To: robot design group
Subject: Switchgear inspection robot, kick-off

We service switchgear rooms and build our own field equipment. Our crews spend nights reading gauges, looking for hot joints and turning selector knobs beside live cabinets. We want a wheeled indoor robot with one arm and a camera head to do that work. We need 50 a year. Technicians must be able to change its battery, or any joint of the arm, on site with hand tools.

**Getting about**
- Dry, level, hard floors, where one wheel may stand 10 mm higher than the others. Air up to 40 °C, some dust.
- Parked: at most 650 mm wide, 850 mm long and 1,750 mm high. At most 100 kg.
- It turns round in a 1.2 m aisle and travels at 0.8 m/s.

**Work**
- Controls lie 0.7 to 1.5 m above the floor. Over that range the tool's mounting face must come 450 mm ahead of the robot's front, with the tool held level.
- 5 kg at that face, tool included. Our tools fit ISO 9409-1-40-4-M6.
- The first tool grips knobs and handles up to 60 mm across.
- A thermal and a visible camera look all round, and square-on at gauges up to 1.8 m high.

**Power**
- 48 V, 5 hours at a mean 240 W. It charges itself at a dock, and exposed contacts are dead anywhere else.

**People**
- Others work in the same room. Stop functions follow IEC 60204-1, and gaps that close follow ISO 13854 for fingers.
- A 200 N slap on a stop button must not tip the robot, whatever the arm is doing.

The workshop cuts, bends, welds, mills and turns, and assembles electronics. Regular suppliers do castings, forgings, extrusions, plastic moulding and forming, printing, rubber, springs, gears, circuit boards, grinding and coating.

## Design

**1. The worst pose sets the loads**

The hard case is the arm straight out, high up, with 5 kg at its flange. Three things follow from it: the shoulder's torque, the moment on whatever carries the arm, and tipping. Parked, the robot only has to be small.

**2. The whole column rises, head and arm together**

- A fixed column with cameras at 1.8 m breaks the 1.75 m parked height.
- An arm sliding on a fixed column has the same fault, and needs a long slot that fingers can enter.
- So an outer column rises 500 mm on an inner mast. The tilt axis goes from 1,524 to 2,024 mm and the shoulder from 818 to 1,318 mm.

The arm measures 256 + 210 + 144 = 610 mm from shoulder to flange. For a control at 1.5 m the wrist lies 182 mm above the raised shoulder. The flange then reaches √(466² − 182²) + 144 = 573 mm ahead of the shoulder, or 517 mm ahead of the bumper.

**3. Two driven wheels in front, two castors on a rocking beam**

- Two driven wheels turn the robot on the spot. The furthest rear corner is √(183² + 503²) = 535 mm from the axle's middle.
- Castors at both ends would stop forward tipping, but six wheels need springs. With 10 mm of give over a 0.4 m wheelbase, a tool 0.9 m out sinks 22 mm.
- I put the axle 185 mm ahead of the column's middle instead. The payload then tips with 5 × 9.81 × 0.761 = 37 N m. The 12 kg battery, 329 mm behind the axle, answers with 39 N m.
- The castor beam rocks ±4.1°. One castor 10 mm high over their 270 mm spacing asks 2.1°.
- Each hub motor gives 8 N m. Accelerating 89 kg at 0.5 m/s², with 2% rolling drag, asks about 4 N m of each.

**4. A lift that holds the arm steady**

- The mast is a 100 × 80 × 4 mm aluminium box on a 10 mm deck plate. Two profile rails ride on the carriage, and their four blocks sit on the mast, 280 mm apart in height.
- The payload hangs 0.88 m ahead of the rails: 43 N m, or 154 N on each pair of blocks.
- A 16 × 5 ball screw with a 0.64 N m servo lifts 0.64 × 2π × 0.9 / 0.005 = 720 N, rated at 700. The moving mass with its load is an estimated 30 kg, or 300 N. The screw can run back, so the motor has a brake.

**5. Seven joints from three cartridges**

Six joints would place the tool. The seventh lets the elbow swing clear of the column or an open cabinet door while the tool stays put.

Small planetary gearboxes with 10 arc minutes of play would let the flange move 1.8 mm at full reach. I use 100 to 1 strain wave gears.

| Joints | Payload's moment | With the arm's own weight | Rated |
|---|---|---|---|
| J1, J2 | 49 N × 0.61 m = 30 N m | 45 to 50 (estimate) | 52 |
| J3, J4 | 49 × 0.354 = 17 | about 21 | 31 |
| J5 to J7 | at most 49 × 0.144 = 7 | about 8 | 10 |

- The motors give 0.7, 0.42 and 0.14 N m; times 100 and an efficiency of 0.75, that is the rated column.
- One crossed roller bearing carries each output. At J1 an estimated 63 N m makes 2 × 63 / 0.052 = 2.4 kN, or 2.6 with the weight itself, against 10.6 kN static.
- Bearing housings and hubs are aluminium 7075, shafts and bearing clamps 42CrMo4, and the links cast A356 with 3 mm walls.
- Each cartridge has its own brake, encoder and driver board, and leaves its link by radial screws under a rubber ring.

**6. A gripper with an even grip**

An 80 N actuator drives two parallelogram fingers. Each crank gets 40 N. Shut, the pad force is 40 × 18.7 / 37 = 20 N; open, 40 × 21.1 / 42.6 = 20 N. The pads open to 71 mm.

**7. A head that stays where it points**

Pan turns ±180° and tilt ±90°, each through a self-locking 50 to 1 worm, so neither needs a brake. A 0.12 N m stepper gives about 2 N m. Pods of 1.5 kg lying 30 mm off the axis would ask 0.4. One milled block holds both worms between bearings, so the steppers take no thrust.

**8. Leads inside, power in separate branches**

- The trunk climbs a duct in the mast and crosses to the column in an energy chain. In the arm, loose cores pass a 9 mm bore in each joint and lie in a coil that takes the turn.
- 48 V feeds the wheels and lift. A 24 V, 25 A converter feeds the arm, and a 12 V one the computer, head and lidar.
- The charge relay closes only when a dock's voltage is measured, and a diode keeps the battery off the strips.

**9. Stopping without falling over**

- A stop cuts the arm at once (category 0). The wheels ramp down at 0.9 m/s² before their power goes (category 1).
- The safety relay allows only 0.15 m/s unless the lift is down.
- The column's stop button faces up, between axle and castors, so a slap presses the wheels down.
- The column's lowest 25 mm are a soft switching edge. Its metal stops 30 mm above the cover.

**Making, at 50 a year**

- Frame: mild steel sheet, mostly S235, laser-cut, bent, welded and powder-coated. No press tools.
- Base cover: 3 mm ABS, vacuum-formed over one tool, with 5° of draft. An injection mould this large would not be worn in by 50 a year.
- Column skins: 1.5 mm aluminium 5052, laser-cut and bent.
- Arm links: investment-cast, because no cutter reaches round inside the necks; seats are bored afterwards.
- Joint parts: turned, with holes drilled in jigs.
- Bands, guards, pedestal and fingers: printed in PA12, with no tooling.
- Mast and head boxes: sawn from box section, then machined.
- Bought: motors, gears, bearings, brakes, encoders, rails, ball screw, wheels, castors, battery, converters, computer, lidar and cameras.

**Assembly and service**

1. Weld and coat the frame; fit wheels, castor beam, nose and electrics.
2. Build the deck with the lift drive; bolt it down and add the mast.
3. Fit skirts, base cover and lidar, then lower the carriage on. Screw its blocks to the mast once they have lined up on the rails.
4. Fit the arm's foot and the column covers.
5. Build the joint cartridges aside, join the arm, then fit the head.
6. Slide the battery in from the rear; close its door and the lid over the fuses.

**Check against the brief**

- Size: met, 553 × 757 × 1,573 mm.
- Mass: not shown yet. The budget is 80 kg; the braking sums use 89 kg. With the larger battery named below that makes 92 of the 100 allowed, before the skids, so the parts' masses must be added up.
- Aisle: met, 1.07 m turning circle.
- Speed: met, 1.0 m/s with the lift down.
- Uneven floor: met by the wheels; the skids named below must clear it too.
- Reach: met, 517 mm at 1.5 m and 539 mm at 0.7 m.
- 5 kg at the flange: to be tested. J2 and J6 have about 2 N m to spare, so the load's centre may lie only 2 / 49 = 0.04 m ahead of the face.
- Tool face: met for screws, pilot, dowel and outside. The flange is 58 mm across, where the standard has 50, so its front 7 mm are turned down to that. The camera clamp sits behind them and leaves face and outside free.
- 60 mm grip: met, 71 mm.
- Cameras: all round is met. Square-on is met from 1.52 to 2.02 m and missed below, where gauges are seen at a slant from above. Question to the buyer: will that do?
- 5 hours: missed once the battery ages. New, it gives 48 × 25 / 240 = 5.0 h when run flat, which is to be tested; worn to 80%, it gives 4.0. The pack must grow to 32 Ah, about 3 kg more: worn to 80%, it still gives 48 × 32 × 0.8 / 240 = 5.1 h. Built like the present one it would be 28% larger and hardly fit its bay, so a denser pack must be found.
- Dock: contacts dead elsewhere, met by relay and diode; docking and charging to be tested.
- Stop functions: designed in, to be tested.
- Finger gap: met under the column, 30 mm against 25. A runaway drive and the column's weight squeeze the two buffers there by 2,400 / 900 = 2.7 mm, which leaves 27.3; metal ending 26 mm up would come down to 23.3. Met at the head's foot: a tilting pod's lowest edge turns 92 mm below its axis, so it passes 1,524 − 92 − 1,406 = 26 mm above the foot's screws. A neck 20 mm shorter would let it within 10 mm of the foot's corners. The neck is round, 80 mm across, and stays 66 − 40.4 = 25.6 mm from the pods' inner faces; a square one would come within 10 mm there too. Missed at the gripper, which shuts fully (does the buyer accept that at 20 N, and at 55 × 18.7 / 37 = 28 N when the actuator gives its peak of 110 N?). To be tested between the arm's folding links.
- Slap on a stop: the rear button, 272 mm up, gets 54 N m. An estimated 68 N m lifts the castors in the worst pose; to be tested. Missed if the arm is pulling as well: 54 + 30 × 1.3 = 93 N m. Two anti-tip skids under the nose must catch the robot; their place and floor clearance have to be worked out.
- 40 °C: to be tested. The wrist boards shed heat mainly through pads into their brakes.
- Dust: the rail blocks have wipers and the joints O-rings, but the base's floor has open windows. Whether the electrics need filters there is to be tested.
- Changing parts on site: the battery is met, with six screws in its door and four under the pack. A joint unplugs, but the camera's lead runs through the whole arm and must be drawn out first; to be tried.

Weak spots, each open until what it names is settled:
- Loaded and raised, the robot tips at an estimated 6.3°, so it works on level floors only. A push of 68 / 2.0 = 34 N on its head is enough, hence the skids.
- The arm's pull is limited to 30 N. The buyer must say whether that moves the handles.
- With a friction of 0.5, the pads turn a round 60 mm knob with only 0.6 N m. If the buyer's stiffest knob needs more, the actuator must grow or the pads take the knob's shape.
- Software must keep the folded arm off the column; it isn't part of this model and must be proved on the robot.
- A hard collision can shift a joint's zero, so a way to check it on site must be worked out.
- No stop button faces forward; there the bumper does that job. Someone caught by the arm may not reach it, so a third button must go on the column beside the arm, facing up so that a slap does not tip the robot. Whether someone held at the arm's far end can reach it, and whether the folded arm clears it, must be tried.

Open points, not yet in the model that follows:
- Holding up release: skids, third button, battery, and the buyer's answers on low gauges, the gripper, and the forces that knobs and handles need.

design.py (build123d, millimetres) builds the pieces and their assembly, and ends with product, the parts list, where each made piece names the folder of its shop programs. Its other words: bodies: what moves as one, the first standing still; joins: how the copies of a body hold; joints: a tree, each at 0 in the pose drawn; stops: copies that meet at the end of a range; loops: pins that close a linkage; couples: gears, screws, belts and cables; rolls: how it runs on the floor; cables: drawn only; order: each copy with the way it comes from, and how far; show: about six seconds of the product at work; along: threaded on before the wire is fixed; yearly: how many are made in a year; spec: the ratings, loads, sizes and flows of such a product; drives: what moves each axis; tools: tool points with their payload. Part 1 of 6:

FILE: design.py
"""Indoor switchgear robot: a two-wheel base, a lifting column, a seven-axis arm with a gripper, and a pan-and-tilt camera head."""

import math
from collections import defaultdict, namedtuple
from functools import cache

from build123d import *


# ---------------------------------------------------------------- features that many pieces share
PITCH = {2: 0.4, 2.5: 0.45, 3: 0.5, 4: 0.7, 5: 0.8, 6: 1, 8: 1.25}
CLEAR = {2: 2.4, 2.5: 2.9, 3: 3.4, 4: 4.5, 5: 5.5, 6: 6.6, 8: 9}
SINK = 2.24  # head of ISO 10642, in thread diameters
DIMPLE = 1.3
UP, DOWN, LEFT, RIGHT, FRONT, BACK = (0, 0, 1), (0, 0, -1), (-1, 0, 0), (1, 0, 0), (0, -1, 0), (0, 1, 0)
SIDES = (-1, 1)
LOW = (Align.CENTER, Align.CENTER, Align.MIN)
Bore = namedtuple("Bore", "at along d depth thread sink reamed fine", defaults=(0, 0, False, 0))  # fine: the pitch of a fine thread
Bend = namedtuple("Bend", "start end angle radius")  # the flange lies to the left of start -> end
Sheet = namedtuple("Sheet", "blank thickness bends holes", defaults=((), ()))


def sin(degrees):
    return math.sin(math.radians(degrees))


def cos(degrees):
    return math.cos(math.radians(degrees))


def circle_of(radius, count, first=0):
    return [(radius * cos(first + 360 * k / count), radius * sin(first + 360 * k / count)) for k in range(count)]


def at_angles(radius, angles):
    return [(radius * cos(angle), radius * sin(angle)) for angle in angles]


def grid(xs, ys):
    return [(x, y) for x in xs for y in ys]


def both(value):
    return (-value, value)


def mirrored(half):
    """A whole outline from its half at +x."""
    return [*half, *[(-p[0], *p[1:]) for p in half[::-1] if p[0]]]


def tapped(at, along, m, thread):
    """A blind tapped hole, drilled three pitches past its thread."""
    return Bore(at, along, m, thread + 3 * PITCH[m], thread)


def tapped_through(at, along, m, wall, fine=0):
    return Bore(at, along, m, wall + 4 * PITCH[m], wall + 2.4 * PITCH[m], fine=fine)


def pitch_of(hole):
    return hole.fine or PITCH[hole.d]


def dowel_hole(at, along, d, depth, tight=False):
    return Bore(at, along, d - 0.02 if tight else d + 0.02, depth, reamed=True)


def dimple(at, along):
    """The seat of an M4 set screw, whose tip sinks DIMPLE into the shaft."""
    return Bore(at, along, 4.2, DIMPLE - 0.3)


def sunk(at, along, m, wall):
    return Bore(at, along, CLEAR[m], wall + 0.5, 0, SINK * m + 0.2)


def outline(points, plane=Plane.XY):
    """A face through corners (u, v) or (u, v, radius)."""
    if sum(a[0] * b[1] - a[1] * b[0] for a, b in zip(points, [*points[1:], points[0]])) < 0:
        points = points[::-1]
    corners, edges, ends, arcs = [Vector(p[0], p[1]) for p in points], [], [], []
    for k, (p, corner) in enumerate(zip(points, corners)):
        a, b = (corners[k - 1] - corner).normalized(), (corners[(k + 1) % len(points)] - corner).normalized()
        radius, half = p[2] if len(p) > 2 else 0, a.get_angle(b) / 2
        reach = radius * cos(half) / sin(half)
        ends.append((corner + a * reach, corner + b * reach))
        arcs.append([Edge.make_three_point_arc(ends[-1][0], corner + (a + b).normalized() * (radius / sin(half) - radius), ends[-1][1])] if radius else [])
    for k, arc in enumerate(arcs):
        edges += [Edge.make_line(ends[k - 1][1], ends[k][0]), *arc] if (ends[k - 1][1] - ends[k][0]).length > 1e-6 else arc
    return plane * Face(Wire(edges))


def turn(profile, mode=Mode.ADD, plane=Plane.XY):
    """Revolves corners (r, z) about the plane's normal."""
    revolve(outline(profile, Plane(plane.origin, plane.x_dir, -plane.y_dir)), Axis(plane.origin, plane.z_dir), mode=mode)


def ring(inner, outer, z0, z1, edge=0):
    """The profile of a ring between two radii, with its edges broken."""
    z0, z1 = sorted((z0, z1))
    if not edge:
        return [(inner, z0), (outer, z0), (outer, z1), (inner, z1)]
    bore = [(inner + edge, z1), (inner, z1 - edge), (inner, z0 + edge), (inner + edge, z0)] if inner else [(0, z1), (0, z0)]
    return [(outer - edge, z0), (outer, z0 + edge), (outer, z1 - edge), (outer - edge, z1), *bore]


def block(xs, ys, zs, radius=0, mode=Mode.ADD, axis="z"):
    """A box between two values on each axis, with its edges along one axis rounded."""
    (us, vs, ws), plane = {"z": ((xs, ys, zs), Plane.XY), "x": ((ys, zs, xs), Plane.YZ), "y": ((zs, xs, ys), Plane.ZX)}[axis]
    corners = [(us[i], vs[j], radius) for i, j in ((0, 0), (1, 0), (1, 1), (0, 1))]
    extrude(outline(corners, plane.offset(min(ws))), abs(ws[1] - ws[0]), mode=mode)


def pin(at, along, d, length, mode=Mode.ADD):
    add(Solid.make_cylinder(d / 2, length, Plane(at, z_dir=along)), mode=mode)


def drill(holes):
    """Cuts holes: a thread at its major diameter, a countersink, and the drill's point."""
    tools = []
    for h in holes:
        r, core = h.d / 2, (h.d - pitch_of(h)) / 2 if h.thread else h.d / 2
        mouth = [(h.sink / 2, 0), (r, h.sink / 2 - r)] if h.sink else []
        thread = [(r, h.thread), (core, h.thread)] if h.thread else []
        profile = [(0, -0.3), (max(r, h.sink / 2), -0.3), *mouth, *thread, (core, h.depth), (0, h.depth + 0.6 * core)]
        tools.append(Plane(h.at, z_dir=h.along) * Solid.revolve(outline(profile, Plane.XZ), 360, Axis.Z))
    add(tools, mode=Mode.SUBTRACT)


def threads_of(holes):
    return [{"male": False, "d": h.d, "pitch": pitch_of(h), "from": list(h.at), "to": list(Vector(h.at) + Vector(h.along) * h.thread)} for h in holes if h.thread]


def k_factor(radius, thickness):
    return 0.38 if radius <= thickness else 0.43 if radius <= 3 * thickness else 0.5


def allowance(angle, radius, thickness):
    return math.radians(abs(angle)) * (radius + k_factor(radius, thickness) * thickness)


def setback(angle, radius, thickness):
    """How much nearer than the outside's sharp corner the middle of a bend lies in the flat."""
    return (radius + thickness) * math.tan(math.radians(abs(angle)) / 2) - allowance(angle, radius, thickness) / 2


def fold(sheet):
    """Sheet metal: extrudes the blank, bends it from the outermost flange inward, and drills it."""
    solid, far = Solid.extrude(sheet.blank, (0, 0, sheet.thickness)), 4000
    for bend in sheet.bends:
        line, width = Vector(bend.end) - Vector(bend.start), allowance(bend.angle, bend.radius, sheet.thickness)
        frame = Plane(bend.start, line, UP)
        past_root, past_bend = (frame * Solid.make_box(line.length, far, far, Plane((0, y, -far / 2))) for y in both(width / 2))
        up, angle = bend.angle > 0, abs(bend.angle)
        axis = Axis(frame.from_local_coords((0, -width / 2, sheet.thickness + bend.radius if up else -bend.radius)), line if up else -line)
        loose = solid.intersect(past_root).solids()
        roots = [f for s in loose for f in s.faces() if all(abs(frame.to_local_coords(Vector(v)).Y + width / 2) < 1e-4 for v in f.vertices())]
        flanges = [f.translate(frame.y_dir * -width).rotate(axis, angle) for s in loose for f in s.intersect(past_bend).solids()]
        solid = solid.cut(past_root).solid().fuse(*[Solid.revolve(f, angle, axis) for f in roots], *flanges).solid()
    add(solid)
    if sheet.holes:
        drill(sheet.holes)


class Wrap:
    """An upright sheet whose outside follows a clockwise plan (x, y, radius). Its blank has the girth along x and the height along y."""

    def __init__(self, plan, thickness, base, side=1):
        corners = [Vector(p[0], p[1]) for p in plan]
        runs = [b - a for a, b in zip(corners, corners[1:])]
        self.side, self.starts, bends, girth = side, [0], [], 0
        for k in range(1, len(runs)):
            angle, radius = abs(runs[k - 1].get_angle(runs[k])), plan[k][2] - thickness
            girth = self.starts[-1] + runs[k - 1].length - setback(angle, radius, thickness)
            self.starts.append(girth - setback(angle, radius, thickness))
            bends.append((girth, 1 if k <= base else -1, angle, radius))
        self.length, self.zero = self.starts[-1] + runs[-1].length, self.starts[base]
        self.first, self.last = self.at(0, 0), self.at(len(runs) - 1, runs[-1].length)
        self.lines = [(side * (u - self.zero), way * side, angle, radius) for u, way, angle, radius in bends[:base] + bends[base:][::-1]]
        along = runs[base].normalized()
        self.place = Location(Plane((side * corners[base].X, corners[base].Y, 0), (along.X, side * along.Y, 0), (side * along.Y, -along.X, 0)))

    def at(self, run, distance):
        return self.side * (self.starts[run] + distance - self.zero)

    def bends(self, low, high):
        return [Bend(*[(u, low - 1), (u, high + 1)][::way], angle, radius) for u, way, angle, radius in self.lines]


def within(place, holes):
    """Holes given in the product's frame, as the piece at that place has them."""
    frame = Plane(place)
    return [h._replace(at=tuple(frame.to_local_coords(Vector(h.at))), along=tuple(frame.to_local_coords(frame.origin + Vector(h.along)))) for h in holes]


def cut_circles(centres, d):
    with Locations(*centres):
        Circle(d / 2, mode=Mode.SUBTRACT)


def cut_windows(centres, width, height, radius):
    with Locations(*centres):
        RectangleRounded(width, height, radius, mode=Mode.SUBTRACT)


def inset(plan, by):
    """A clockwise outline (x, y, radius), moved inward."""
    moved = []
    for before, p, after in zip([plan[-1], *plan], plan, [*plan[1:], plan[0]]):
        a, b = (Vector(v[0] - u[0], v[1] - u[1]).normalized() for u, v in ((before, p), (p, after)))
        shift = Vector(a.Y + b.Y, -a.X - b.X) * (by / (1 + a.dot(b)))
        moved.append((p[0] + shift.X, p[1] + shift.Y, p[2] + math.copysign(1, a.cross(b).Z) * by if len(p) > 2 and p[2] else 0))
    return moved


def rounded_rect(half_x, half_y, radius):
    return [(x, y, radius) for x, y in ((half_x, half_y), (half_x, -half_y), (-half_x, -half_y), (-half_x, half_y))]


def oval(z, x0, x1, half, full):
    """A section across z from x0 to x1, half wide in y; full is 2 for an ellipse and more for a squarer one."""
    points = []
    for c, s in circle_of(1, 28, 180):
        r = (abs(c) ** full + abs(s) ** full) ** (-1 / full)
        points.append(Vector((x0 + x1) / 2 + (x1 - x0) / 2 * r * c, half * r * s, z))
    return Wire([Edge.make_spline(points, periodic=True, parameters=list(range(29)))])


def flowing(rows, wall=0, count=28):
    """A smooth body along z through rows (z, x0, x1, half, full); with wall, the room inside it."""
    steps = [b[0] - a[0] for a, b in zip(rows, rows[1:])]
    rates = [[(v - u) / h for u, v in zip(a, b)] for a, b, h in zip(rows, rows[1:], steps)]
    slopes = [rates[0], *([2 * p * q / (p + q) if p * q > 0 else 0 for p, q in zip(a, b)] for a, b in zip(rates, rates[1:])), rates[-1]]
    sections = []
    for i in range(count):
        z = rows[0][0] + (rows[-1][0] - rows[0][0]) * i / (count - 1)
        k = min(sum(r[0] <= z for r in rows) - 1, len(steps) - 1)
        t, h, spans = (z - rows[k][0]) / steps[k], steps[k], list(zip(rows[k], rows[k + 1], slopes[k], slopes[k + 1]))
        _, x0, x1, half, full = [(1 + 2 * t) * (1 - t) ** 2 * a + t * (1 - t) ** 2 * h * p + t * t * (3 - 2 * t) * b + t * t * (t - 1) * h * q for a, b, p, q in spans]
        walls = [wall * math.hypot(1, 6 * t * (1 - t) * (b - a) / h + (1 - t) * (1 - 3 * t) * p + t * (3 * t - 2) * q) for a, b, p, q in spans]
        sections.append(oval(z, x0 + walls[1], x1 - walls[2], half - walls[3], full))
    return Solid.make_loft(sections)


# ---------------------------------------------------------------- standard parts
HEADS = {"ISO4762": {2: (3.8, 2), 2.5: (4.5, 2.5), 3: (5.5, 3), 4: (7, 4), 5: (8.5, 5), 6: (10, 6), 8: (13, 8)}, "ISO7380": {3: (5.7, 1.65), 4: (7.6, 2.2), 5: (9.5, 2.75)}, "TAPPING": {2.2: (4.2, 1.83), 2.9: (5.6, 2.4), 3.5: (7, 2.6)}}
PILOT = {2.2: 1.75, 2.9: 2.3, 3.5: 2.8}


def make_nut(m, across, height, collar=0):
    with BuildPart() as nut:
        extrude(outline(circle_of(across / 2 / cos(30), 6)), height)
        if collar:
            turn([(0, height), (0.47 * across, height), (0.4 * across, height + collar), (0, height + collar)])
        Hole(m / 2)
    return nut.part


def make_screw(standard, m, length):
    tip = [(0, -length), (0.4 * m, -length), (m / 2, 0.1 * m - length)]
    d, height = HEADS[standard][m] if standard in HEADS else (SINK * m, 0)
    head = {
        "ISO4762": [(m / 2, 0), (d / 2, 0), (d / 2, 0.9 * height), (0.46 * d, height)],
        "ISO7380": [(m / 2, 0), (d / 2, 0), (d / 2, 0.15 * height), (0.42 * d, 0.55 * height), (0.22 * d, height)],
        "TAPPING": [(m / 2, 0), (d / 2, 0), (d / 2, 0.6 * height), (0.3 * d, height)],
        "ISO10642": [(m / 2, (m - d) / 2), (d / 2, 0)],
        "ISO4026": [(m / 2, 0)],
    }[standard]
    with BuildPart() as screw:
        turn([*tip, *head, (0, height)])
        extrude(outline(circle_of(m * (0.45 if standard == "ISO4762" else 0.3), 6), Plane.XY.offset(height)), -0.42 * m, mode=Mode.SUBTRACT)
    return screw.part


def make_dowel(d, length):
    with BuildPart() as dowel:
        turn(ring(0, d / 2, 0, length, 0.1 * d))
    return dowel.part


def make_sensor(d, back, front):
    """A threaded inductive sensor, in a wall whose face lies on z = 0."""
    with BuildPart() as sensor:
        turn(ring(0, d / 2, -back, front, d / 16))
    return sensor.part


def make_bearing_ring(bore, outside, width, outer):
    """One ring of a sealed ball bearing; the outer one carries balls and seals."""
    land, middle = bore / 2 + 0.16 * (outside - bore), width / 2
    race = lambda play: [(land + play, middle + 0.2 * width), (land + play - 0.4, middle), (land + play, middle - 0.2 * width)]
    with BuildPart() as part:
        if outer:
            seal = outside / 2 - 0.14 * (outside - bore)
            turn([(outside / 2, 0), (outside / 2, width), (seal, width), (seal, width - 0.3), (land + 0.04, width - 0.3), *race(0.04), (land + 0.04, 0.3), (seal, 0.3), (seal, 0)])
        else:
            turn([(bore / 2, 0), (bore / 2, width), (land, width), *race(0), (land, 0)])
    return part.part


def standoff_threads(m, length):
    return [{"male": True, "d": m, "pitch": PITCH[m], "from": [0, 0, 0], "to": [0, 0, -1.5 * m]}, *threads_of([tapped((0, 0, length), DOWN, m, min(4 * m, length - 3))])]


def make_standoff(m, length):
    with BuildPart() as standoff:
        extrude(outline(circle_of(m, 6)), length)
        pin((0, 0, 0), DOWN, m, 1.5 * m)
        drill([tapped((0, 0, length), DOWN, m, min(4 * m, length - 3))])
    return standoff.part


# ---------------------------------------------------------------- base: frame and running gear
WHEEL_R, WHEEL_W, WHEEL_X, AXLE_Y = 135, 52, 213, -185  # WHEEL_X: the tyre's inner face
RIM_R, AXLE_D, AXLE_FLATS, AXLE_LENGTH = 106, 20, 16, 80
FLOOR_Z, FLOOR_T, FRAME_T, DECK_Z, DECK_T, FLANGE = 165, 4, 3, 370, 10, 30
FLOOR_TOP, DECK_TOP = FLOOR_Z + FLOOR_T, DECK_Z + DECK_T
WALL_X, WALL_MID, WALL_HALF, CROSS_Y, SILL_Y, SILL_H = 189, -17, 270, 44, 274, 22  # the sill lies under the floor, so that the battery slides out to the rear
PANEL_Y, SKIN_T, SKIRT_X, SKIRT_Y, SKIRT_R = -326, 1.5, 212, 296, 40
NOSE_Y, NOSE_HALF = PANEL_Y + SKIN_T, 134
DECK_BOLTS = grid(both(WALL_X - 18), [WALL_MID + 120 * k for k in range(-2, 3)])
NOSE_BOLTS = grid(both(60), [NOSE_Y + 18])
CLAMP_X, CLAMP_HALF, CAP_T = 160, (22, 36), 8
CLAMP_BOLTS = grid(both(11), both(23))
CASTOR_X, CASTOR_Y, CASTOR_H, CASTOR_R, CASTOR_TRAIL, CASTOR_BOLTS = 135, 222, 100, 37.5, 28, grid(both(30), both(20))  # castors and beam
BEAM_T, BEAM_HALF, BEAM_WIDE, BEAM_TOP, ROCKER_Z, ROCKER_PIN, ROCK = 4, 180, 44, 152, 132, 12, 4.1
HANGER_WIDE, HANGER_BOLTS = BEAM_WIDE - BEAM_T - 0.7, grid((-28, 0, 28), both(18))
SKIRT_SCREW_X, SKIRT_SCREW_YS = 200, (-15, 105, 225)
BATTERY, BATTERY_Y, BATTERY_BOLTS = (270, 180, 190), 144, grid(both(122), (-60, 16))  # screwed from under the floor
BATTERY_SPOTS = [(x, BATTERY_Y + y) for x, y in BATTERY_BOLTS]
DOOR_HALF, DOOR_T, DOOR_FLANGE, DOOR_SCREW_XS, DOOR_SCREW_Y = 140, 2, 18, (-100, 0, 100), 285  # the battery's door, which carries the switches
CORNER_ENDS = ((141, PANEL_Y), (201, PANEL_Y + 29))  # the outside of a corner sheet beside the front panel
BOARD_AT, BOARD_HALF, BOARD_HOLES, BOARD_LIFT, BOARD_T = (10, -105), (45, 35), grid(both(40), both(30)), 10, 1.6
# Electrical units: length, width, height, place, and whether they stand on the deck
Unit = namedtuple("Unit", "size spots on_deck finned")
UNITS = {
    "Computer": Unit((170, 120, 60), [(0, -230)], False, True),
    "Wheel driver": Unit((96, 150, 32), [(-98, -70)], False, True),
    "Lift driver": Unit((76, 100, 34), [(108, -100)], False, True),
    "Contactor": Unit((36, 48, 58), [(64, 0), (126, 0), (-128, -255)], False, False),
    "Charge relay": Unit((36, 48, 40), [(128, -255)], False, False),
    "Arm converter": Unit((110, 80, 40), [(-45, -125)], True, True),
    "Shunt regulator": Unit((56, 60, 34), [(75, -125)], True, True),
    "Logic converter": Unit((74, 60, 28), [(66, 120)], True, True),
    "Safety relay": Unit((76, 46, 36), [(-60, 205)], True, False),
    "Router": Unit((76, 70, 26), [(60, 205)], True, False),
    "Fuse block": Unit((74, 50, 34), [(-66, 125)], True, False),
}
EAR, EAR_T = 12, 2
CABLE_HOLE, LEAD_HOLE, FLOOR_CABLE_HOLES, DECK_CABLE_HOLE, SWITCH_LEAD_Y = 22, 14, grid(both(116), [AXLE_Y]), (0, 266), 266


def unit_screws(unit):
    return grid(both(unit.size[0] / 2 + EAR / 2), both(unit.size[1] / 2 - 8))


def unit_spots(on_deck):
    return [(x + u, y + v) for unit in UNITS.values() if unit.on_deck == on_deck for x, y in unit.spots for u, v in unit_screws(unit)]


def make_unit(name):
    unit = UNITS[name]
    (x, y), height = (v / 2 for v in unit.size[:2]), unit.size[2]
    with BuildPart() as case:
        block(both(x + EAR), both(y), (0, EAR_T), 3)
        block(both(x), both(y), (EAR_T, height), 2)
        if unit.finned:
            with BuildSketch(Plane.XY.offset(height)):
                with GridLocations(8, 0, int(x / 4) - 1, 1):
                    Rectangle(4, 2 * y)
            extrude(amount=-6, mode=Mode.SUBTRACT)
        for side in SIDES * unit.on_deck:  # rows of sockets: at both ends under the low lid, else on top
            block(both(x - 6), (side * y, side * (y - 4)), (height / 2 - 3, height / 2 + 7), mode=Mode.SUBTRACT)
        if not unit.on_deck:
            block(both(x - 6), (3 - y, 13 - y), (height - 8, height), mode=Mode.SUBTRACT)
        drill([Bore((u, v, EAR_T), DOWN, CLEAR[4], EAR_T) for u, v in unit_screws(unit)])
    return case.part


def battery_holes():
    return [tapped((x, y, 0), UP, 5, 10) for x, y in BATTERY_BOLTS]


def make_battery():
    x, y, height = BATTERY[0] / 2, BATTERY[1] / 2, BATTERY[2]
    with BuildPart() as pack:
        block(both(x), both(y), (0, height), 8)
        block(both(105), both(y), (0, 1.5), mode=Mode.SUBTRACT)  # it slides on two runners
        block((-75, -25), (y - 12, y), (90, 115), mode=Mode.SUBTRACT)  # socket for power and data
        block(both(70), (y - 20, y), (height - 50, height - 25), mode=Mode.SUBTRACT)  # grip
        drill(battery_holes())
    return pack.part


def corner_point(y):
    """On the inside of a corner sheet."""
    (x0, y0), (x1, y1) = CORNER_ENDS
    run = Vector(x1 - x0, y1 - y0).normalized()
    return (x0 + (y - y0) * run.X / run.Y - SKIN_T / run.Y, y)


def make_control_board():
    with BuildPart() as board:
        extrude(outline(rounded_rect(*BOARD_HALF, 3)), BOARD_T)
        drill([Bore((x, y, BOARD_T), DOWN, 3.2, BOARD_T) for x, y in BOARD_HOLES])
    return board.part


def floor_plate():
    edge, tail, nose = SKIRT_X - SKIN_T - 3, SKIRT_Y - SKIN_T - 3, NOSE_Y + FRAME_T
    with BuildSketch() as blank:
        add(outline(mirrored([corner_point(nose), corner_point(nose + 23), (corner_point(nose + 23)[0], -45, 5), (edge, -35, 5), (edge, tail, SKIRT_R)])))
        cut_circles([(side * CLAMP_X + x, AXLE_Y + y) for side in SIDES for x, y in CLAMP_BOLTS], CLEAR[8])
        cut_circles(FLOOR_CABLE_HOLES, CABLE_HOLE)
        cut_windows(UNITS["Computer"].spots, 140, 80, 15)
        cut_windows(grid(both(62), [BATTERY_Y - 18]), 100, 100, 15)
        cut_windows([(0, -15)], 64, 70, 15)
        cut_windows(UNITS["Wheel driver"].spots, 76, 120, 15)
        cut_windows(UNITS["Lift driver"].spots, 56, 76, 15)
        cut_circles(BATTERY_SPOTS, CLEAR[5])
    m3 = [(BOARD_AT[0] + x, BOARD_AT[1] + y) for x, y in BOARD_HOLES]
    m4 = unit_spots(False) + grid(both(SKIRT_SCREW_X), SKIRT_SCREW_YS) + grid(DOOR_SCREW_XS, [DOOR_SCREW_Y]) + [(x, CASTOR_Y + y) for x, y in HANGER_BOLTS]
    return Sheet(blank.face(), FLOOR_T, (), [tapped_through((x, y, FLOOR_T), DOWN, m, FLOOR_T) for m, spots in ((3, m3), (4, m4)) for x, y in spots])


def make_floor_plate():
    with BuildPart() as plate:
        fold(floor_plate())
    return plate.part


def side_wall():
    height = DECK_Z - FLOOR_TOP
    line = height - setback(90, 4, FRAME_T)
    with BuildSketch() as blank:
        Rectangle(2 * WALL_HALF, 2 * line + FLANGE - height, align=LOW[1:])
        cut_windows(grid((-165, 0, 165), [height / 2]), 115, height - 64, 20)
        cut_circles([(s * (AXLE_Y + y - WALL_MID), 2 * line - height + WALL_X - CLAMP_X - x) for s in SIDES for x, y in CLAMP_BOLTS if x > 0], 10)  # for the axle bolts' driver
    holes = [Bore((y - WALL_MID, height, WALL_X - x), FRONT, CLEAR[5], FRAME_T + 1) for x, y in DECK_BOLTS if x > 0]
    return Sheet(blank.face(), FRAME_T, [Bend((-WALL_HALF, line), (WALL_HALF, line), 90, 4)], holes)


def make_side_wall():
    with BuildPart() as wall:
        fold(side_wall())
    return wall.part


def cross_plate():
    half, height = WALL_X - FRAME_T, DECK_Z - FLOOR_TOP - 14
    with BuildSketch() as blank:
        add(outline(mirrored([(half - 8, 0), (half, 8), (half, height)])))  # its corners clear the walls' welds
        cut_windows([(0, height / 2)], 2 * half - 80, height - 60, 25)
    return Sheet(blank.face(), FRAME_T)


def make_cross_plate():
    with BuildPart() as plate:
        fold(cross_plate())
    return plate.part


def sill():
    return Sheet(outline(mirrored([(WALL_X, 0), (WALL_X, -8), (WALL_X - 60, -SILL_H)])), FRAME_T)


def make_sill():
    with BuildPart() as bar:
        fold(sill())
    return bar.part


PANEL_Z, PANEL_SCREWS = (120, 298), grid(both(123), [151])
BUMPER_Z, BUMPER_X, BUMPER_T, BUMPER_H, EDGE_DEPTH = 263, 112, 10, 26, 30
BUMPER_BLOCK, BUMPER_PLATE, BUMPER_BOLT_ZS = (15, 22, 25), (36, 4, 25), both(6)  # width, depth, height
BUMPER_BOLTS = grid(both(BUMPER_X), [BUMPER_Z + z for z in BUMPER_BOLT_ZS])
SONAR_Z, SONAR_XS, SONAR_D, BAR_HALF, BAR_Y, BAR_SCREWS = 315, (-163, 0, 163), 22, 181, -358, both(90)
CONTACT_Z, CONTACT_R, STRIP, STRIP_ZS, CONTACT_SCREWS, CONTACT_FACE, CONTACT_LEADS = 155, 30, (52, 15, 2), both(12), grid(both(10), [23]), -335, 22


def nose_plate():
    line = DECK_Z - setback(90, 4, FRAME_T)
    with BuildSketch() as blank:
        add(outline(mirrored([(100, CONTACT_Z, 5), (110, 138, 5), (NOSE_HALF, 138, 5), (NOSE_HALF, 2 * line + FLANGE - DECK_Z)])))
        cut_circles(BUMPER_BOLTS, CLEAR[5])
        cut_circles(grid(BAR_SCREWS, [SONAR_Z]), 4)
        cut_circles([(x, CONTACT_Z + z) for x, z in CONTACT_SCREWS], CLEAR[3])
        cut_circles(PANEL_SCREWS, CLEAR[4])
        cut_circles([(0, SONAR_Z), (0, BUMPER_Z)], LEAD_HOLE)
        cut_circles([(0, CONTACT_Z + CONTACT_LEADS)], 10)
        cut_windows(grid(both(68), [213]), 92, 58, 15)
    holes = [Bore((x, DECK_Z, y - NOSE_Y), FRONT, CLEAR[5], FRAME_T + 1) for x, y in NOSE_BOLTS]
    return Sheet(blank.face(), FRAME_T, [Bend((-NOSE_HALF, line), (NOSE_HALF, line), 90, 4)], holes)


def make_nose_plate():
    with BuildPart() as plate:
        fold(nose_plate())
    return plate.part


AXLE_SLOT = (AXLE_D + 0.1, AXLE_FLATS - 0.2)  # the cap squeezes the axle's flats
AXLE_BLOCK_H = FLOOR_Z - WHEEL_R + AXLE_FLATS / 2 - 0.2


def axle_block_holes():
    return [Bore((x, y, AXLE_BLOCK_H), DOWN, CLEAR[8], AXLE_BLOCK_H + 1) for x, y in CLAMP_BOLTS]


def make_axle_block():
    with BuildPart() as clamp:
        extrude(outline(rounded_rect(*CLAMP_HALF, 4)), AXLE_BLOCK_H)
        block(both(CLAMP_HALF[0]), both(AXLE_SLOT[0] / 2), (0, AXLE_SLOT[1]), mode=Mode.SUBTRACT)
        drill(axle_block_holes())
    return clamp.part


def axle_cap():
    return Sheet(outline(rounded_rect(*CLAMP_HALF, 4)), CAP_T, (), [tapped_through((x, y, CAP_T), DOWN, 8, CAP_T) for x, y in CLAMP_BOLTS])


def make_axle_cap():
    with BuildPart() as cap:
        fold(axle_cap())
    return cap.part


# A wheel's axis is z, outward from the tyre's inner face.
TRIM_SCREWS, TRIM_Z, RIM_Z, TREAD_BLOCKS, TREAD_SLANT = circle_of(88, 5, 36), WHEEL_W - 14, WHEEL_W - 3.8, 40, 30


def make_hub_stator():
    with BuildPart() as stator:
        turn([(4, -AXLE_LENGTH), (AXLE_D / 2, -AXLE_LENGTH), (AXLE_D / 2, 10), (80, 10), (80, 26), (AXLE_D / 2, 26), (AXLE_D / 2, 31), (0, 31), (0, 12), (4, 12)])
        for side in SIDES:
            block(both(AXLE_D), (side * AXLE_FLATS / 2, side * AXLE_D), (-AXLE_LENGTH, -20), mode=Mode.SUBTRACT)
    return stator.part


def hub_holes():
    return [tapped((x, y, TRIM_Z), DOWN, 4, 9) for x, y in TRIM_SCREWS]


def make_hub_rotor():
    seat = AXLE_D / 2 + 0.03
    with BuildPart() as rotor:
        turn([(100, 9.9), (100, TRIM_Z), (0, TRIM_Z), (0, 31.1), (seat, 31.1), (seat, 26.1), (81, 26.1), (81, 9.9)])
        drill(hub_holes())
    return rotor.part


def make_hub_cover():
    seat = AXLE_D / 2 + 0.03
    with BuildPart() as cover:
        turn([(seat, 0), (24, 0), (30, 4), (96, 4), (100, 1), (RIM_R, 1), (RIM_R, 4), (100, 5), (100, 9.9), (seat, 9.9)])
    return cover.part


def make_tyre():
    grooves = [(WHEEL_R - deep, WHEEL_W / 2 + middle + off) for middle in (-10, 0, 10) for deep, off in ((0, -1.2), (3, -1.2), (3, 1.2), (0, 1.2))]
    with BuildPart() as tyre:
        turn([(100, 5), (RIM_R, 4), (RIM_R + 4, 0, 4), (WHEEL_R, 0, 13), *grooves, (WHEEL_R, WHEEL_W, 13), (RIM_R + 4, WHEEL_W, 4), (RIM_R, WHEEL_W - 4), (100, WHEEL_W - 5)])
        for row, (z0, z1) in enumerate(((0, 15.5), (16.5, 25.5), (26.5, 35.5), (36.5, WHEEL_W))):
            with Locations((0, 0, (z0 + z1) / 2)), PolarLocations(WHEEL_R, TREAD_BLOCKS, 180 / TREAD_BLOCKS * (row % 2)):
                Box(5, 3, (z1 - z0) / cos(TREAD_SLANT), rotation=(TREAD_SLANT, 0, 0), mode=Mode.SUBTRACT)
    return tyre.part


def rim_ring_profile():
    return ring(98, RIM_R - 0.4, RIM_Z, WHEEL_W, 0.6)


def make_rim_ring():
    with BuildPart() as rim:
        turn(rim_ring_profile())
    return rim.part


def make_wheel_trim():
    pocket = [(48, -20, 5), (92, -36, 4), (96, 0, 60), (92, 36, 4), (48, 20, 5)]
    with BuildPart() as trim:
        turn([(0, TRIM_Z + 10), (40, TRIM_Z + 9), (44, TRIM_Z), (99.6, TRIM_Z), (99.6, RIM_Z), (97.9, RIM_Z), (97.9, WHEEL_W - 2.5), (40, WHEEL_W - 1, 200), (0, WHEEL_W - 1)])
        for k in range(5):
            extrude(outline(pocket, Plane.XY.rotated((0, 0, 72 * k))), WHEEL_W, mode=Mode.SUBTRACT)
        drill([Bore((x, y, TRIM_Z + 3), DOWN, CLEAR[4], 3) for x, y in TRIM_SCREWS])
        for x, y in TRIM_SCREWS:
            pin((x, y, TRIM_Z + 3), UP, 8.4, 12, Mode.SUBTRACT)
    return trim.part


def channel_bends(half_length, half_width, thickness):
    """The two bends of a channel along x, and how far from the blank's middle line a leg's height starts in the flat."""
    back = setback(90, thickness + 1, thickness)
    return [Bend((-s * half_length, s * (half_width - back)), (s * half_length, s * (half_width - back)), 90, thickness + 1) for s in SIDES], half_width - 2 * back


def castor_beam():
    bends, root = channel_bends(BEAM_HALF, BEAM_WIDE, BEAM_T)
    pivot = [Bore((0, s * BEAM_WIDE, ROCKER_Z - CASTOR_H), (0, -s, 0), ROCKER_PIN + 0.1, BEAM_T + 1, reamed=True) for s in SIDES]
    bolts = [Bore((s * CASTOR_X + x, y, 0), UP, CLEAR[6], BEAM_T + 1) for s in SIDES for x, y in CASTOR_BOLTS]
    return Sheet(outline(rounded_rect(BEAM_HALF, root + BEAM_TOP - CASTOR_H, 1)), BEAM_T, bends, pivot + bolts)


def make_castor_beam():
    with BuildPart() as beam:
        fold(castor_beam())
    return beam.part


def beam_hanger():
    bends, root = channel_bends(40, HANGER_WIDE, BEAM_T)
    with BuildSketch() as blank:
        add(outline(rounded_rect(40, root + FLOOR_Z - ROCKER_Z + 16, 10)))
        cut_circles(HANGER_BOLTS, CLEAR[4])
    return Sheet(blank.face(), BEAM_T, bends, [Bore((0, s * HANGER_WIDE, FLOOR_Z - ROCKER_Z), (0, -s, 0), ROCKER_PIN + 0.02, BEAM_T + 1, reamed=True) for s in SIDES])


def make_beam_hanger():
    with BuildPart() as hanger:
        fold(beam_hanger())
    return hanger.part


CLIP_D, CLIP_Z = 9, 2 * BEAM_WIDE + 0.8  # DIN 6799, size 9


def rocker_pin_profile():
    r = ROCKER_PIN / 2
    return [(0, -3), (8.5, -3), (9, -2.5), (9, 0), (r, 0), (r, CLIP_Z), (CLIP_D / 2, CLIP_Z), (CLIP_D / 2, CLIP_Z + 1.15), (r, CLIP_Z + 1.15), (r, CLIP_Z + 3.5), (r - 0.8, CLIP_Z + 4.3), (0, CLIP_Z + 4.3)]


def make_rocker_pin():
    with BuildPart() as part:
        turn(rocker_pin_profile())
    return part.part


def make_pin_clip():
    with BuildPart() as clip:
        turn(ring(CLIP_D / 2, 9.3, 0, 1.1))
        extrude(outline(mirrored([(3.8, 0), (3.8, 3), (6, 10)])), 1.1, mode=Mode.SUBTRACT)
    return clip.part


def make_castor_plate():
    with BuildPart() as plate:
        block(both(40), both(30), (-3, 0), 6)
        turn([(0, -3), (20, -3), (20, -8), (8, -8), (8, -12.2), (12, -12.2), (12, -15), (0, -15)])
        drill([Bore((x, y, 0), DOWN, CLEAR[6], 3) for x, y in CASTOR_BOLTS])
    return plate.part


def make_castor_fork():
    axle = (CASTOR_TRAIL, CASTOR_R - CASTOR_H)
    with BuildPart() as fork:
        turn([(8.05, -8.05), (22, -8.05), (22, -17), (13, -17), (13, -12.15), (8.05, -12.15)])
        for x in (-16, 13):
            extrude(outline([(-14, -16), (14, -16), (axle[0] + 14, axle[1] - 8, 9), (axle[0] - 10, axle[1] - 8, 6)], Plane.YZ.offset(x)), 3)
        pin((-18, *axle), RIGHT, 8, 36)
    return fork.part


def make_castor_wheel():
    with BuildPart() as wheel:
        turn([(4.04, -12.9), (10, -12.9), (12, -7), (27, -7), (29, -12), (CASTOR_R, -12, 5), (CASTOR_R, 12, 5), (29, 12), (27, 7), (12, 7), (10, 12.9), (4.04, 12.9)], plane=Plane.YZ)
    return wheel.part


# ---------------------------------------------------------------- base: covers, bumper and sensors
COVER_T, COVER_Z, COVER_TOP, COVER_DRAFT = 3, 305, 428, 5
COVER_PLAN = [(183, 318, 40), (226, 286, 40), (226, -322, 45), (172, -361, 50), (0, -369, 900), (-172, -361, 50), (-226, -322, 45), (-226, 286, 40), (-183, 318, 40)]
LEDGE = [(-400, 397), (30, 411, 30), (66, 424, 30), (400, 424)]  # the height of the ledge round the raised middle, along y: it steps up to the rear shoulders
PLATEAU, PLATEAU_SLOPE = [(163, 299, 16), (163, -320, 22), (0, -335, 800), (-163, -320, 22), (-163, 299, 16)], 32
ARCH_YS, ARCH_RISE = (-290, 260), 16
NOTCH = [(-200, COVER_Z - 21), (-177, 333, 14), (177, 333, 14), (200, COVER_Z - 21)]
REAR_NOTCH = mirrored([(DOOR_HALF + 4, COVER_Z - 21), (DOOR_HALF + 4, DECK_TOP + 4, 5)])  # passes the door and the battery
LID_PLAN, LID_GAP = [(131, 262, 14), (131, -305, 24), (-131, -305, 24), (-131, 262, 14)], 0.8
LID_SPLIT = 96  # behind the column; the lid's rear part lifts off over the fuses, whatever the lift's height
LID_SCREWS, SERVICE_SCREWS = grid(both(104), [-290]) + grid(both(121), [-15]), grid(both(123), [110]) + grid(both(116), [250])
RAIL_X, RAIL_YS, RAIL_SCREW_YS, RAIL_H = 146, (62, 294), (109, 280), 10
COVER_SCREWS = {"Front": (187, -303), "Middle": (200, -84), "Rear": (197, 268)}
STANDOFF_SPOTS = LID_SCREWS + SERVICE_SCREWS + grid(both(RAIL_X), RAIL_SCREW_YS)
LIDAR_Y, LIDAR_R, LIDAR_Z, LIDAR_H, PEDESTAL_R, PEDESTAL_TOP, SEAT_Z, SIDE_SCREW_Z = -268, 50, 548, 104, 60, 535, 472, 483
PEDESTAL_SCREWS, LIDAR_SCREWS = circle_of(48, 4)[:3], circle_of(38, 3, 90)


def ledge_z(y):
    (y0, z0, *_), (y1, z1, *_) = next(pair for pair in zip(LEDGE, LEDGE[1:]) if y <= pair[1][0])
    return z0 + (z1 - z0) * (y - y0) / (y1 - y0)


def ledge_slab(wall):
    return Solid.extrude(outline(inset([(-400, 0), *LEDGE, (400, 0)], wall), Plane.YZ.offset(-300)), (600, 0, 0))


def cover_body(wall=0, bottom=COVER_Z):
    """The outside of the base cover, or with wall its inside."""
    lean, slope = math.tan(math.radians(COVER_DRAFT)), math.tan(math.radians(PLATEAU_SLOPE))
    with BuildPart() as tub:
        extrude(outline(inset(COVER_PLAN, wall / cos(COVER_DRAFT) + (bottom - COVER_Z) * lean), Plane.XY.offset(bottom)), COVER_TOP + 10 - bottom, taper=COVER_DRAFT)
        add(ledge_slab(wall), mode=Mode.INTERSECT)
        fillet([e for e in tub.edges() if e.bounding_box().min.Z > 390 and e.bounding_box().size.X < 400], 7 - wall)
    foot = 392
    with BuildPart() as middle:
        extrude(outline(inset(PLATEAU, wall / cos(PLATEAU_SLOPE) - (COVER_TOP - foot) * slope), Plane.XY.offset(foot)), COVER_TOP - wall - foot, taper=PLATEAU_SLOPE)
        fillet(middle.edges().group_by(Axis.Z)[-1], 8 - wall)
        extrude(outline([(-400, foot), (100, foot), (200, 419 - wall), (400, 419 - wall), (400, 0), (-400, 0)], Plane.YZ), 300, both=True, mode=Mode.SUBTRACT)
    return tub.part + middle.part


def arch_face():
    (y0, y1), top = ARCH_YS, COVER_Z + ARCH_RISE
    with BuildSketch() as arch:
        with BuildLine():
            ThreePointArc((y0, COVER_Z), ((y0 + y1) / 2, top), (y1, COVER_Z))
            Polyline((y1, COVER_Z), (y1, COVER_Z - 5), (y0, COVER_Z - 5), (y0, COVER_Z))
        make_face()
    return arch.face()


def cover_holes():
    recesses = [Bore((s * x, y, ledge_z(y) + 1), DOWN, 9, COVER_T + 2) for s in SIDES for x, y in COVER_SCREWS.values()]
    return recesses + [Bore((x, y, COVER_TOP), DOWN, 5, COVER_T + 1) for x, y in grid(both(RAIL_X), RAIL_SCREW_YS)]


def make_base_cover():
    with BuildPart() as cover:
        add(cover_body())
        add(cover_body(COVER_T, COVER_Z - 5), mode=Mode.SUBTRACT)
        extrude(Plane.YZ * arch_face(), 300, both=True, mode=Mode.SUBTRACT)
        extrude(outline(NOTCH, Plane.XZ.offset(330)), 60, mode=Mode.SUBTRACT)
        extrude(outline(REAR_NOTCH, Plane.XZ.offset(-330)), 30, mode=Mode.SUBTRACT)
        extrude(outline(inset(LID_PLAN, -LID_GAP), Plane.XY.offset(COVER_TOP - 10)), 20, mode=Mode.SUBTRACT)
        drill(cover_holes())
    return cover.part


def make_cover_boss(where):
    # Bonded under the cover, with the screw's head deep in it
    y = COVER_SCREWS[where][1]
    with BuildPart() as boss:
        turn([(CLEAR[4] / 2, 0), (7.5, 0), (7.5, 50), (4.2, 50), (4.2, 4), (CLEAR[4] / 2, 4)])
        add(Pos(0, -y, -DECK_TOP) * ledge_slab(COVER_T + 0.1), mode=Mode.INTERSECT)
    return boss.part


def deck_lid():
    with BuildSketch() as blank:
        add(outline(mirrored([(LID_PLAN[1][0], LID_SPLIT - LID_GAP / 2, 1), LID_PLAN[1]])))
        cut_windows([(0, 0)], MAST[0] + 4, MAST[1] + 4, 3)
        cut_circles([(x, LIDAR_Y + y) for x, y in PEDESTAL_SCREWS], 4)
        cut_circles([(0, LIDAR_Y + 10)], CABLE_HOLE)
    return Sheet(blank.face(), COVER_T, (), [sunk((x, y, COVER_T), DOWN, 3, COVER_T) for x, y in LID_SCREWS])


def make_deck_lid():
    with BuildPart() as lid:
        fold(deck_lid())
    return lid.part


def service_lid():
    return Sheet(outline(mirrored([LID_PLAN[0], (LID_PLAN[0][0], LID_SPLIT + LID_GAP / 2, 1)])), COVER_T, (), [sunk((x, y, COVER_T), DOWN, 3, COVER_T) for x, y in SERVICE_SCREWS])


def make_service_lid():
    with BuildPart() as lid:
        fold(service_lid())
    return lid.part


def make_deck_rail():
    y0, y1 = RAIL_YS
    with BuildPart() as rail:
        extrude(outline([(13, y1, 6), (13, y0, 11), (-13, y0, 11), (-13, y1, 6)]), RAIL_H, taper=15)
        fillet(rail.edges().group_by(Axis.Z)[-1], 2.5)
        drill([Bore((0, y, 5), DOWN, CLEAR[3], 5) for y in RAIL_SCREW_YS])
        for y in RAIL_SCREW_YS:
            pin((0, y, 5), UP, 6.4, RAIL_H, Mode.SUBTRACT)
    return rail.part


def make_pedestal():
    height, seat, inner = PEDESTAL_TOP - COVER_TOP, SEAT_Z - COVER_TOP, PEDESTAL_R - 3
    with BuildPart() as pedestal:
        turn([(40, 0), (PEDESTAL_R, 0), (PEDESTAL_R, height, 2), (inner, height), (inner, seat), (inner - 4, seat), (inner - 4, seat - 2), (inner, seat - 6), (inner, 10), (40, 10)])
        for side in SIDES:
            pin((side * (inner + 1), 0, SIDE_SCREW_Z - COVER_TOP), (side, 0, 0), 13, 7)
        drill([Bore((side * (inner + 8), 0, SIDE_SCREW_Z - COVER_TOP), (-side, 0, 0), CLEAR[4], 9) for side in SIDES])
        drill([Bore((x, y, 0), UP, PILOT[3.5], 11) for x, y in PEDESTAL_SCREWS])
    return pedestal.part


def lidar_seat_profile():
    r, top = PEDESTAL_R - 3.3, LIDAR_Z - SEAT_Z
    return [(r - 4, 0), (r - 0.6, 0), (r, 0.6), (r, top - 11), (r - 2, top - 9), (r - 2, top - 2), (r - 4, top), (12, top), (12, top - 5), (r - 4, top - 5)]


def lidar_seat_holes():
    top = LIDAR_Z - SEAT_Z
    return [Bore((x, y, top), DOWN, CLEAR[3], 6) for x, y in LIDAR_SCREWS] + [tapped_through((s * (PEDESTAL_R - 3.3), 0, SIDE_SCREW_Z - SEAT_Z), (-s, 0, 0), 4, 4) for s in SIDES]


def make_lidar_seat():
    with BuildPart() as seat:
        turn(lidar_seat_profile())
        drill(lidar_seat_holes())
    return seat.part


def lidar_holes():
    return [tapped((x, y, 0), UP, 3, 8) for x, y in LIDAR_SCREWS]


def make_lidar_part(which):
    z0, z1, r, edge = {"base": (0, 21, LIDAR_R, 1), "window": (21, 89, LIDAR_R - 0.5, 0), "top": (89, LIDAR_H, LIDAR_R, 2)}[which]
    with BuildPart() as lidar:
        turn(ring(0, r, z0, z1, edge))
        if which == "base":
            drill([*lidar_holes(), Bore((0, 0, 0), UP, 14, 8)])
    return lidar.part


def nose_corner():
    length, (low, high) = math.dist(*CORNER_ENDS), PANEL_Z
    return Sheet(outline([(0, low), (length, low, 8), (length, high), (0, high)]), SKIN_T)


def make_nose_corner():
    with BuildPart() as corner:
        fold(nose_corner())
    return corner.part

def front_panel():
    (low, high), half, gap = PANEL_Z, CORNER_ENDS[0][0] - 1.5, CONTACT_R + 3
    with BuildSketch() as blank:
        add(outline(mirrored([(gap, CONTACT_Z + gap + 2, 30), (gap + 3, low, 14), (half, low), (half, high)])))
        cut_circles(PANEL_SCREWS, CLEAR[4])
        cut_circles(BUMPER_BOLTS, CLEAR[5])
        cut_circles([(0, BUMPER_Z)], LEAD_HOLE + 4)  # clears the nose's grommet
    return Sheet(blank.face(), SKIN_T)


def make_front_panel():
    with BuildPart() as panel:
        fold(front_panel())
    return panel.part


SKIRT_Z, SWITCH_X, SWITCH_Z, GUARD_Z, GUARD_T = (169, 335), 100, 272, (140, 240), 12
GUARD_SCREWS = [((SKIRT_X, y, 210), RIGHT) for y in (105, 225)] + [((DOOR_HALF + 16, SKIRT_Y, 210), BACK)]


def skirt_wrap(side):
    return Wrap([(DOOR_HALF + 1, SKIRT_Y), (SKIRT_X, SKIRT_Y, SKIRT_R), (SKIRT_X, AXLE_Y)], SKIN_T, 1, side)


def skirt(side):
    wrap, (low, high), back = skirt_wrap(side), SKIRT_Z, setback(90, SKIN_T, SKIN_T)
    along, line = lambda y: wrap.at(1, SKIRT_Y - y), FLOOR_Z - SKIN_T + back
    y0, y1, flat_z = SKIRT_SCREW_YS[0] - 15, SKIRT_SCREW_YS[-1] + 15, lambda x: line + back - (SKIRT_X - x)
    with BuildSketch() as blank:
        add(outline([(wrap.first, low), (along(y1), low), (along(y1), flat_z(WALL_X), 4), (along(y0), flat_z(WALL_X), 4), (along(y0), low), (wrap.last, low), (wrap.last, high), (wrap.first, high)]))
        cut_circles([(along(AXLE_Y), WHEEL_R)], 2 * WHEEL_R + 34)
        cut_circles([(along(y), flat_z(SKIRT_SCREW_X)) for y in SKIRT_SCREW_YS], CLEAR[4])
        cut_circles([(along(y) if way == RIGHT else wrap.at(0, x - DOOR_HALF - 1), z) for (x, y, z), way in GUARD_SCREWS], 4)
    return Sheet(blank.face(), SKIN_T, [Bend(*[(along(y0), line), (along(y1), line)][::side], 90, SKIN_T), *wrap.bends(low, high)])


def make_skirt(side):
    with BuildPart() as part:
        fold(skirt(side))
    return part.part


def rear_door():
    """Screwed to the deck's edge and, by its flange, under the floor: a slap of 200 N on the stop button bends it 2 mm, at 140 MPa."""
    back = setback(90, DOOR_T, DOOR_T)
    line = FLOOR_Z - DOOR_T + back
    with BuildSketch() as blank:
        add(outline(mirrored([(DOOR_HALF, line + back - DOOR_FLANGE, 3), (DOOR_HALF, DECK_TOP + 2, 5)])))
        cut_circles(grid(DOOR_SCREW_XS, [line + back - (SKIRT_Y - DOOR_SCREW_Y), DECK_Z + DECK_T / 2]), CLEAR[4])
        cut_circles(grid(both(SWITCH_X), [SWITCH_Z]), 22.3)
    return Sheet(blank.face(), DOOR_T, [Bend((DOOR_HALF, line), (-DOOR_HALF, line), 90, DOOR_T)])


def make_rear_door():
    with BuildPart() as door:
        fold(rear_door())
    return door.part


def make_rear_guard(side):
    low, high = GUARD_Z
    band = lambda inner, outer, x0: [(x0, SKIRT_Y + outer), (SKIRT_X + outer, SKIRT_Y + outer, SKIRT_R + outer), (SKIRT_X + outer, 0), (SKIRT_X + inner, 0), (SKIRT_X + inner, SKIRT_Y + inner, SKIRT_R + inner), (x0, SKIRT_Y + inner)]
    view = [(75, high, 8), (400, high), (400, low), (190, low, 30), (135, 172, 20), (95, 172, 10)]
    with BuildPart() as room:
        extrude(outline(band(-1, GUARD_T - 2.5, DOOR_HALF + 3.5)), high)
        extrude(outline(inset(view, 2.5), Plane.YZ), 300, mode=Mode.INTERSECT)
    with BuildPart() as guard:
        extrude(outline(band(0, GUARD_T, DOOR_HALF + 1)), high + 1)
        extrude(outline(view, Plane.YZ), 300, mode=Mode.INTERSECT)
        add(room.part, mode=Mode.SUBTRACT)
        for at, way in GUARD_SCREWS:
            pin(at, way, 10, GUARD_T - 1)
        drill([Bore(at, way, PILOT[3.5], GUARD_T - 2.8) for at, way in GUARD_SCREWS])
        if side < 0:
            mirror(about=Plane.YZ, mode=Mode.REPLACE)
    return guard.part


def make_panel_switch(kind):
    # For a 22 mm panel hole (IEC 60947-5-1), with the panel's outside on z = 0
    head = {"stop": [(14.5, 0), (14.5, 9), (10, 9), (10, 15), (20, 15), (20, 27, 7), (0, 29)], "reset": [(14.5, 0), (14.5, 9, 2), (11, 9), (11, 10), (0, 10)], "key": [(14.5, 0), (14.5, 14, 2), (0, 14)]}[kind]
    with BuildPart() as switch:
        turn([(0, -38), (10.5, -38), (10.5, -12), (11, -12), (11, 0), *head])
        if kind == "key":
            block(both(2), both(12), (14, 28), 1.5)
    return switch.part


def make_grommet(hole, wall):
    # Its groove takes a plate from z = 0 to the wall's thickness
    r, lip = hole / 2, hole / 2 + (1.5 if hole >= CABLE_HOLE else 1)
    with BuildPart() as grommet:
        turn([(r - 2, -1.5), (lip - 0.5, -1.5), (lip, 0), (r, 0), (r, wall), (lip, wall), (lip - 0.5, wall + 1.5), (r - 2, wall + 1.5)])
    return grommet.part


def make_switch_nut():
    with BuildPart() as nut:
        extrude(outline(circle_of(15.5, 8)), -6)
        Hole(11)
    return nut.part


def make_sensor_bar():
    with BuildPart() as bar:
        block(both(BAR_HALF), (BAR_Y, NOSE_Y), (SONAR_Z - 16, SONAR_Z + 16), 14, axis="y")
        fillet(bar.edges().group_by(Axis.Y)[0], 2.5)
        block(both(BAR_HALF - 4), (BAR_Y + 12, NOSE_Y), (SONAR_Z - 13, SONAR_Z + 13), 11, Mode.SUBTRACT, "y")
        for x in BAR_SCREWS:
            pin((x, NOSE_Y, SONAR_Z), FRONT, 10, 24)
        drill([Bore((x, NOSE_Y, SONAR_Z), FRONT, PILOT[3.5], 13) for x in BAR_SCREWS] + [Bore((x, BAR_Y, SONAR_Z), BACK, SONAR_D + 0.3, 13) for x in SONAR_XS])
    return bar.part


def make_sonar():
    with BuildPart() as sonar:
        turn([(0, -20), (SONAR_D / 2 - 0.05, -20), (SONAR_D / 2 - 0.05, 0), (13, 0), (12, 2), (8.5, 2), (8, 1), (0, 1)])
    return sonar.part


def make_contact_block():
    """Its axis is z, from the nose plate forward; y is up."""
    depth = NOSE_Y - CONTACT_FACE
    with BuildPart() as part:
        turn([(0, 0), (CONTACT_R, 0), (CONTACT_R, depth, 1.5), (0, depth)])
        with BuildSketch(Plane.XY.offset(depth)):
            with Locations(*grid([0], STRIP_ZS)):
                SlotOverall(STRIP[0] + 0.7, STRIP[1] + 0.7)
        extrude(amount=-1, mode=Mode.SUBTRACT)
        pin((0, CONTACT_LEADS, 0), DOWN, 9.4, FRAME_T + 1)  # lines the leads' hole in the nose plate
        pin((0, CONTACT_LEADS, 3), DOWN, 7, FRAME_T + 5, Mode.SUBTRACT)
        drill([Bore((x, y, 0), UP, PILOT[2.9], depth - 2.2) for x, y in CONTACT_SCREWS] + [Bore((0, y, 0), UP, 5, depth) for y in STRIP_ZS])
        block(both(3), (STRIP_ZS[0], CONTACT_R - 3), (0, 6), mode=Mode.SUBTRACT)  # way for the leads
    return part.part


def charging_strip():
    with BuildSketch() as blank:
        SlotOverall(*STRIP[:2])
    return Sheet(blank.face(), STRIP[2])


def make_charging_strip():
    with BuildPart() as strip:
        fold(charging_strip())
    return strip.part


BUMPER_Y = PANEL_Y - BUMPER_BLOCK[1] - BUMPER_PLATE[1] - BUMPER_T
BUMPER_PLAN = [(254, BUMPER_Y + 27), (224, BUMPER_Y, 56), (-224, BUMPER_Y, 56), (-254, BUMPER_Y + 27)]
EDGE_SECTION = [(0, -15), (EDGE_DEPTH - 4, -15, 12), (EDGE_DEPTH - 2, -2), (EDGE_DEPTH, 0), (EDGE_DEPTH - 2, 2), (EDGE_DEPTH - 4, 15, 12), (0, 15)]


def bumper_block_holes(size):
    return [Bore((0, y, 0), UP, CLEAR[5], size[1] + 1) for y in BUMPER_BOLT_ZS]


def make_bumper_block(size):
    with BuildPart() as part:
        Box(size[0], size[2], size[1], align=LOW)
        drill(bumper_block_holes(size))
    return part.part


def bumper_rail():
    wrap, low, high = Wrap(BUMPER_PLAN, BUMPER_T, 1), BUMPER_Z - BUMPER_H / 2, BUMPER_Z + BUMPER_H / 2
    holes = [tapped_through((x, BUMPER_Y, z), BACK, 5, BUMPER_T) for x, z in BUMPER_BOLTS] + [Bore((0, BUMPER_Y, BUMPER_Z), BACK, 8, BUMPER_T + 1)]
    return Sheet(outline([(wrap.first, low), (wrap.last, low), (wrap.last, high), (wrap.first, high)]), BUMPER_T, wrap.bends(low, high), within(wrap.place, holes))


def make_bumper_rail():
    with BuildPart() as rail:
        fold(bumper_rail())
    return rail.part


def bumper_end(side):
    """Its z runs into the bumper, and its x forward."""
    (x0, y0), (x1, y1, _) = BUMPER_PLAN[:2]
    return Plane((side * x0, y0, BUMPER_Z), (side * (y0 - y1), x1 - x0, 0), (side * (x1 - x0), y1 - y0, 0))


def make_safety_edge():
    with BuildPart() as edge:
        with BuildLine() as path:
            FilletPolyline(*[(p[0], p[1], BUMPER_Z) for p in BUMPER_PLAN], radius=BUMPER_PLAN[1][2])
        sweep(outline(EDGE_SECTION, bumper_end(1)), path.wire())
    return edge.part


def make_bumper_cap():
    with BuildPart() as cap:
        extrude(outline([(-BUMPER_T - 3, -19, 3), (EDGE_DEPTH + 1.5, -19, 11), (EDGE_DEPTH + 1.5, 19, 11), (-BUMPER_T - 3, 19, 3)], Plane.XY.offset(-3)), 14)
        fillet(cap.edges().group_by(Axis.Z)[0], 2)
        extrude(outline(EDGE_SECTION), 12, mode=Mode.SUBTRACT)
        block((-BUMPER_T - 0.1, 0), both(BUMPER_H / 2 + 0.1), (0, 12), mode=Mode.SUBTRACT)
    return cap.part


# ---------------------------------------------------------------- lift: mast, ball screw and carriage
STROKE, OVERTRAVEL, MAST, MAST_WALL, MAST_TOP = 500, 20, (100, 80), 4, 1360
MAST_BOLTS, MAST_FOOT_T = grid(both(70), (-55, 0, 55)), 10
MAST_Z, MAST_CABLE_X, MAST_CABLE_ZS, TRUNK_HOLE, RIB_EYE = DECK_TOP + MAST_FOOT_T, -26, (410, 1150), 28, (50, 62)
DUCT, DUCT_ZS, CHAIN_T, CHAIN_Z, LOOP_Z, CHAIN_SCREW_X = (16, 16), (430, 1130), 15, 1110, 840, 15  # the chain's fixed mouth, and the centre of its bend
CHAIN_R, RIB_EYE_D = (RIB_EYE[0] - MAST_CABLE_X) / 2, 18.3
GUIDE_X, GUIDE_H, GUIDE_ZS, GUIDE_LENGTH, GUIDE_SCREWS = 26, 28, (1020, 1300), 61.4, grid(both(13), both(13))  # profile rail 15
RAIL_Z, RAIL_LENGTH = 458, 900  # with the upper buffer squeezed, the rails still stand 6 out of the lower blocks
RAIL_SCREWS = [30 + 60 * k for k in range(15)]
CARRIAGE_T, CARRIAGE_HALF, CARRIAGE_Z, TOP_Z = 8, 70, 458, 1384
PAD_DEPTH, PAD_HALF, RAIL_HALF, RAIL_SEAT = 0.5, 34, 7.5, (15.2, 1)  # milled seats: two pads on the mast, and two grooves in the carriage
RAIL_GROOVES = [sorted(side * (GUIDE_X - RAIL_HALF + u) for u in (0, RAIL_SEAT[0])) for side in SIDES]  # the rails lie against the inner flanks, which hold them parallel
RAIL_Y = PAD_DEPTH - MAST[1] / 2 - GUIDE_H
CARRIAGE_BACK = RAIL_Y + RAIL_SEAT[1]
CARRIAGE_FRONT = CARRIAGE_BACK - CARRIAGE_T
LEAD, SCREW_Z, THREAD_LENGTH, NUT_Z, NUT_SCREWS = 5, 420, 615, 480, circle_of(19, 4, 45)  # ball screw 16 x 5
MOTOR_Z, MOTOR_SCREWS, HOUSING_SCREWS, HOUSING_PILOT = 322, circle_of(35, 4, 45), circle_of(28, 4, 45), 22  # 60 mm servo flange: pilot 50, circle 70
COUPLING_Z, COUPLING_SCREWS = MOTOR_Z + 12, ((7, 7), (30, 5))  # each set screw's height, and the radius of its shaft
MOTOR_KEY, SCREW_KEY, SCREW_KEY_Z = (5, 2, 14), (3, 1.2, 10), -59  # DIN 6885: width, height over the shaft, length
BEARING_CAP_T, BEARING_CAP_SCREWS, GUIDE_BUSH_H = 3, circle_of(18, 4), 8
PUSH_R, PUSH_WALL, PUSH_Z, PLUG_H = 14, 2, NUT_Z + 8, 12
CAP_SCREWS, BUFFER_X, BUFFER_H = grid(both(MAST[0] / 2), [0]), 32, 18
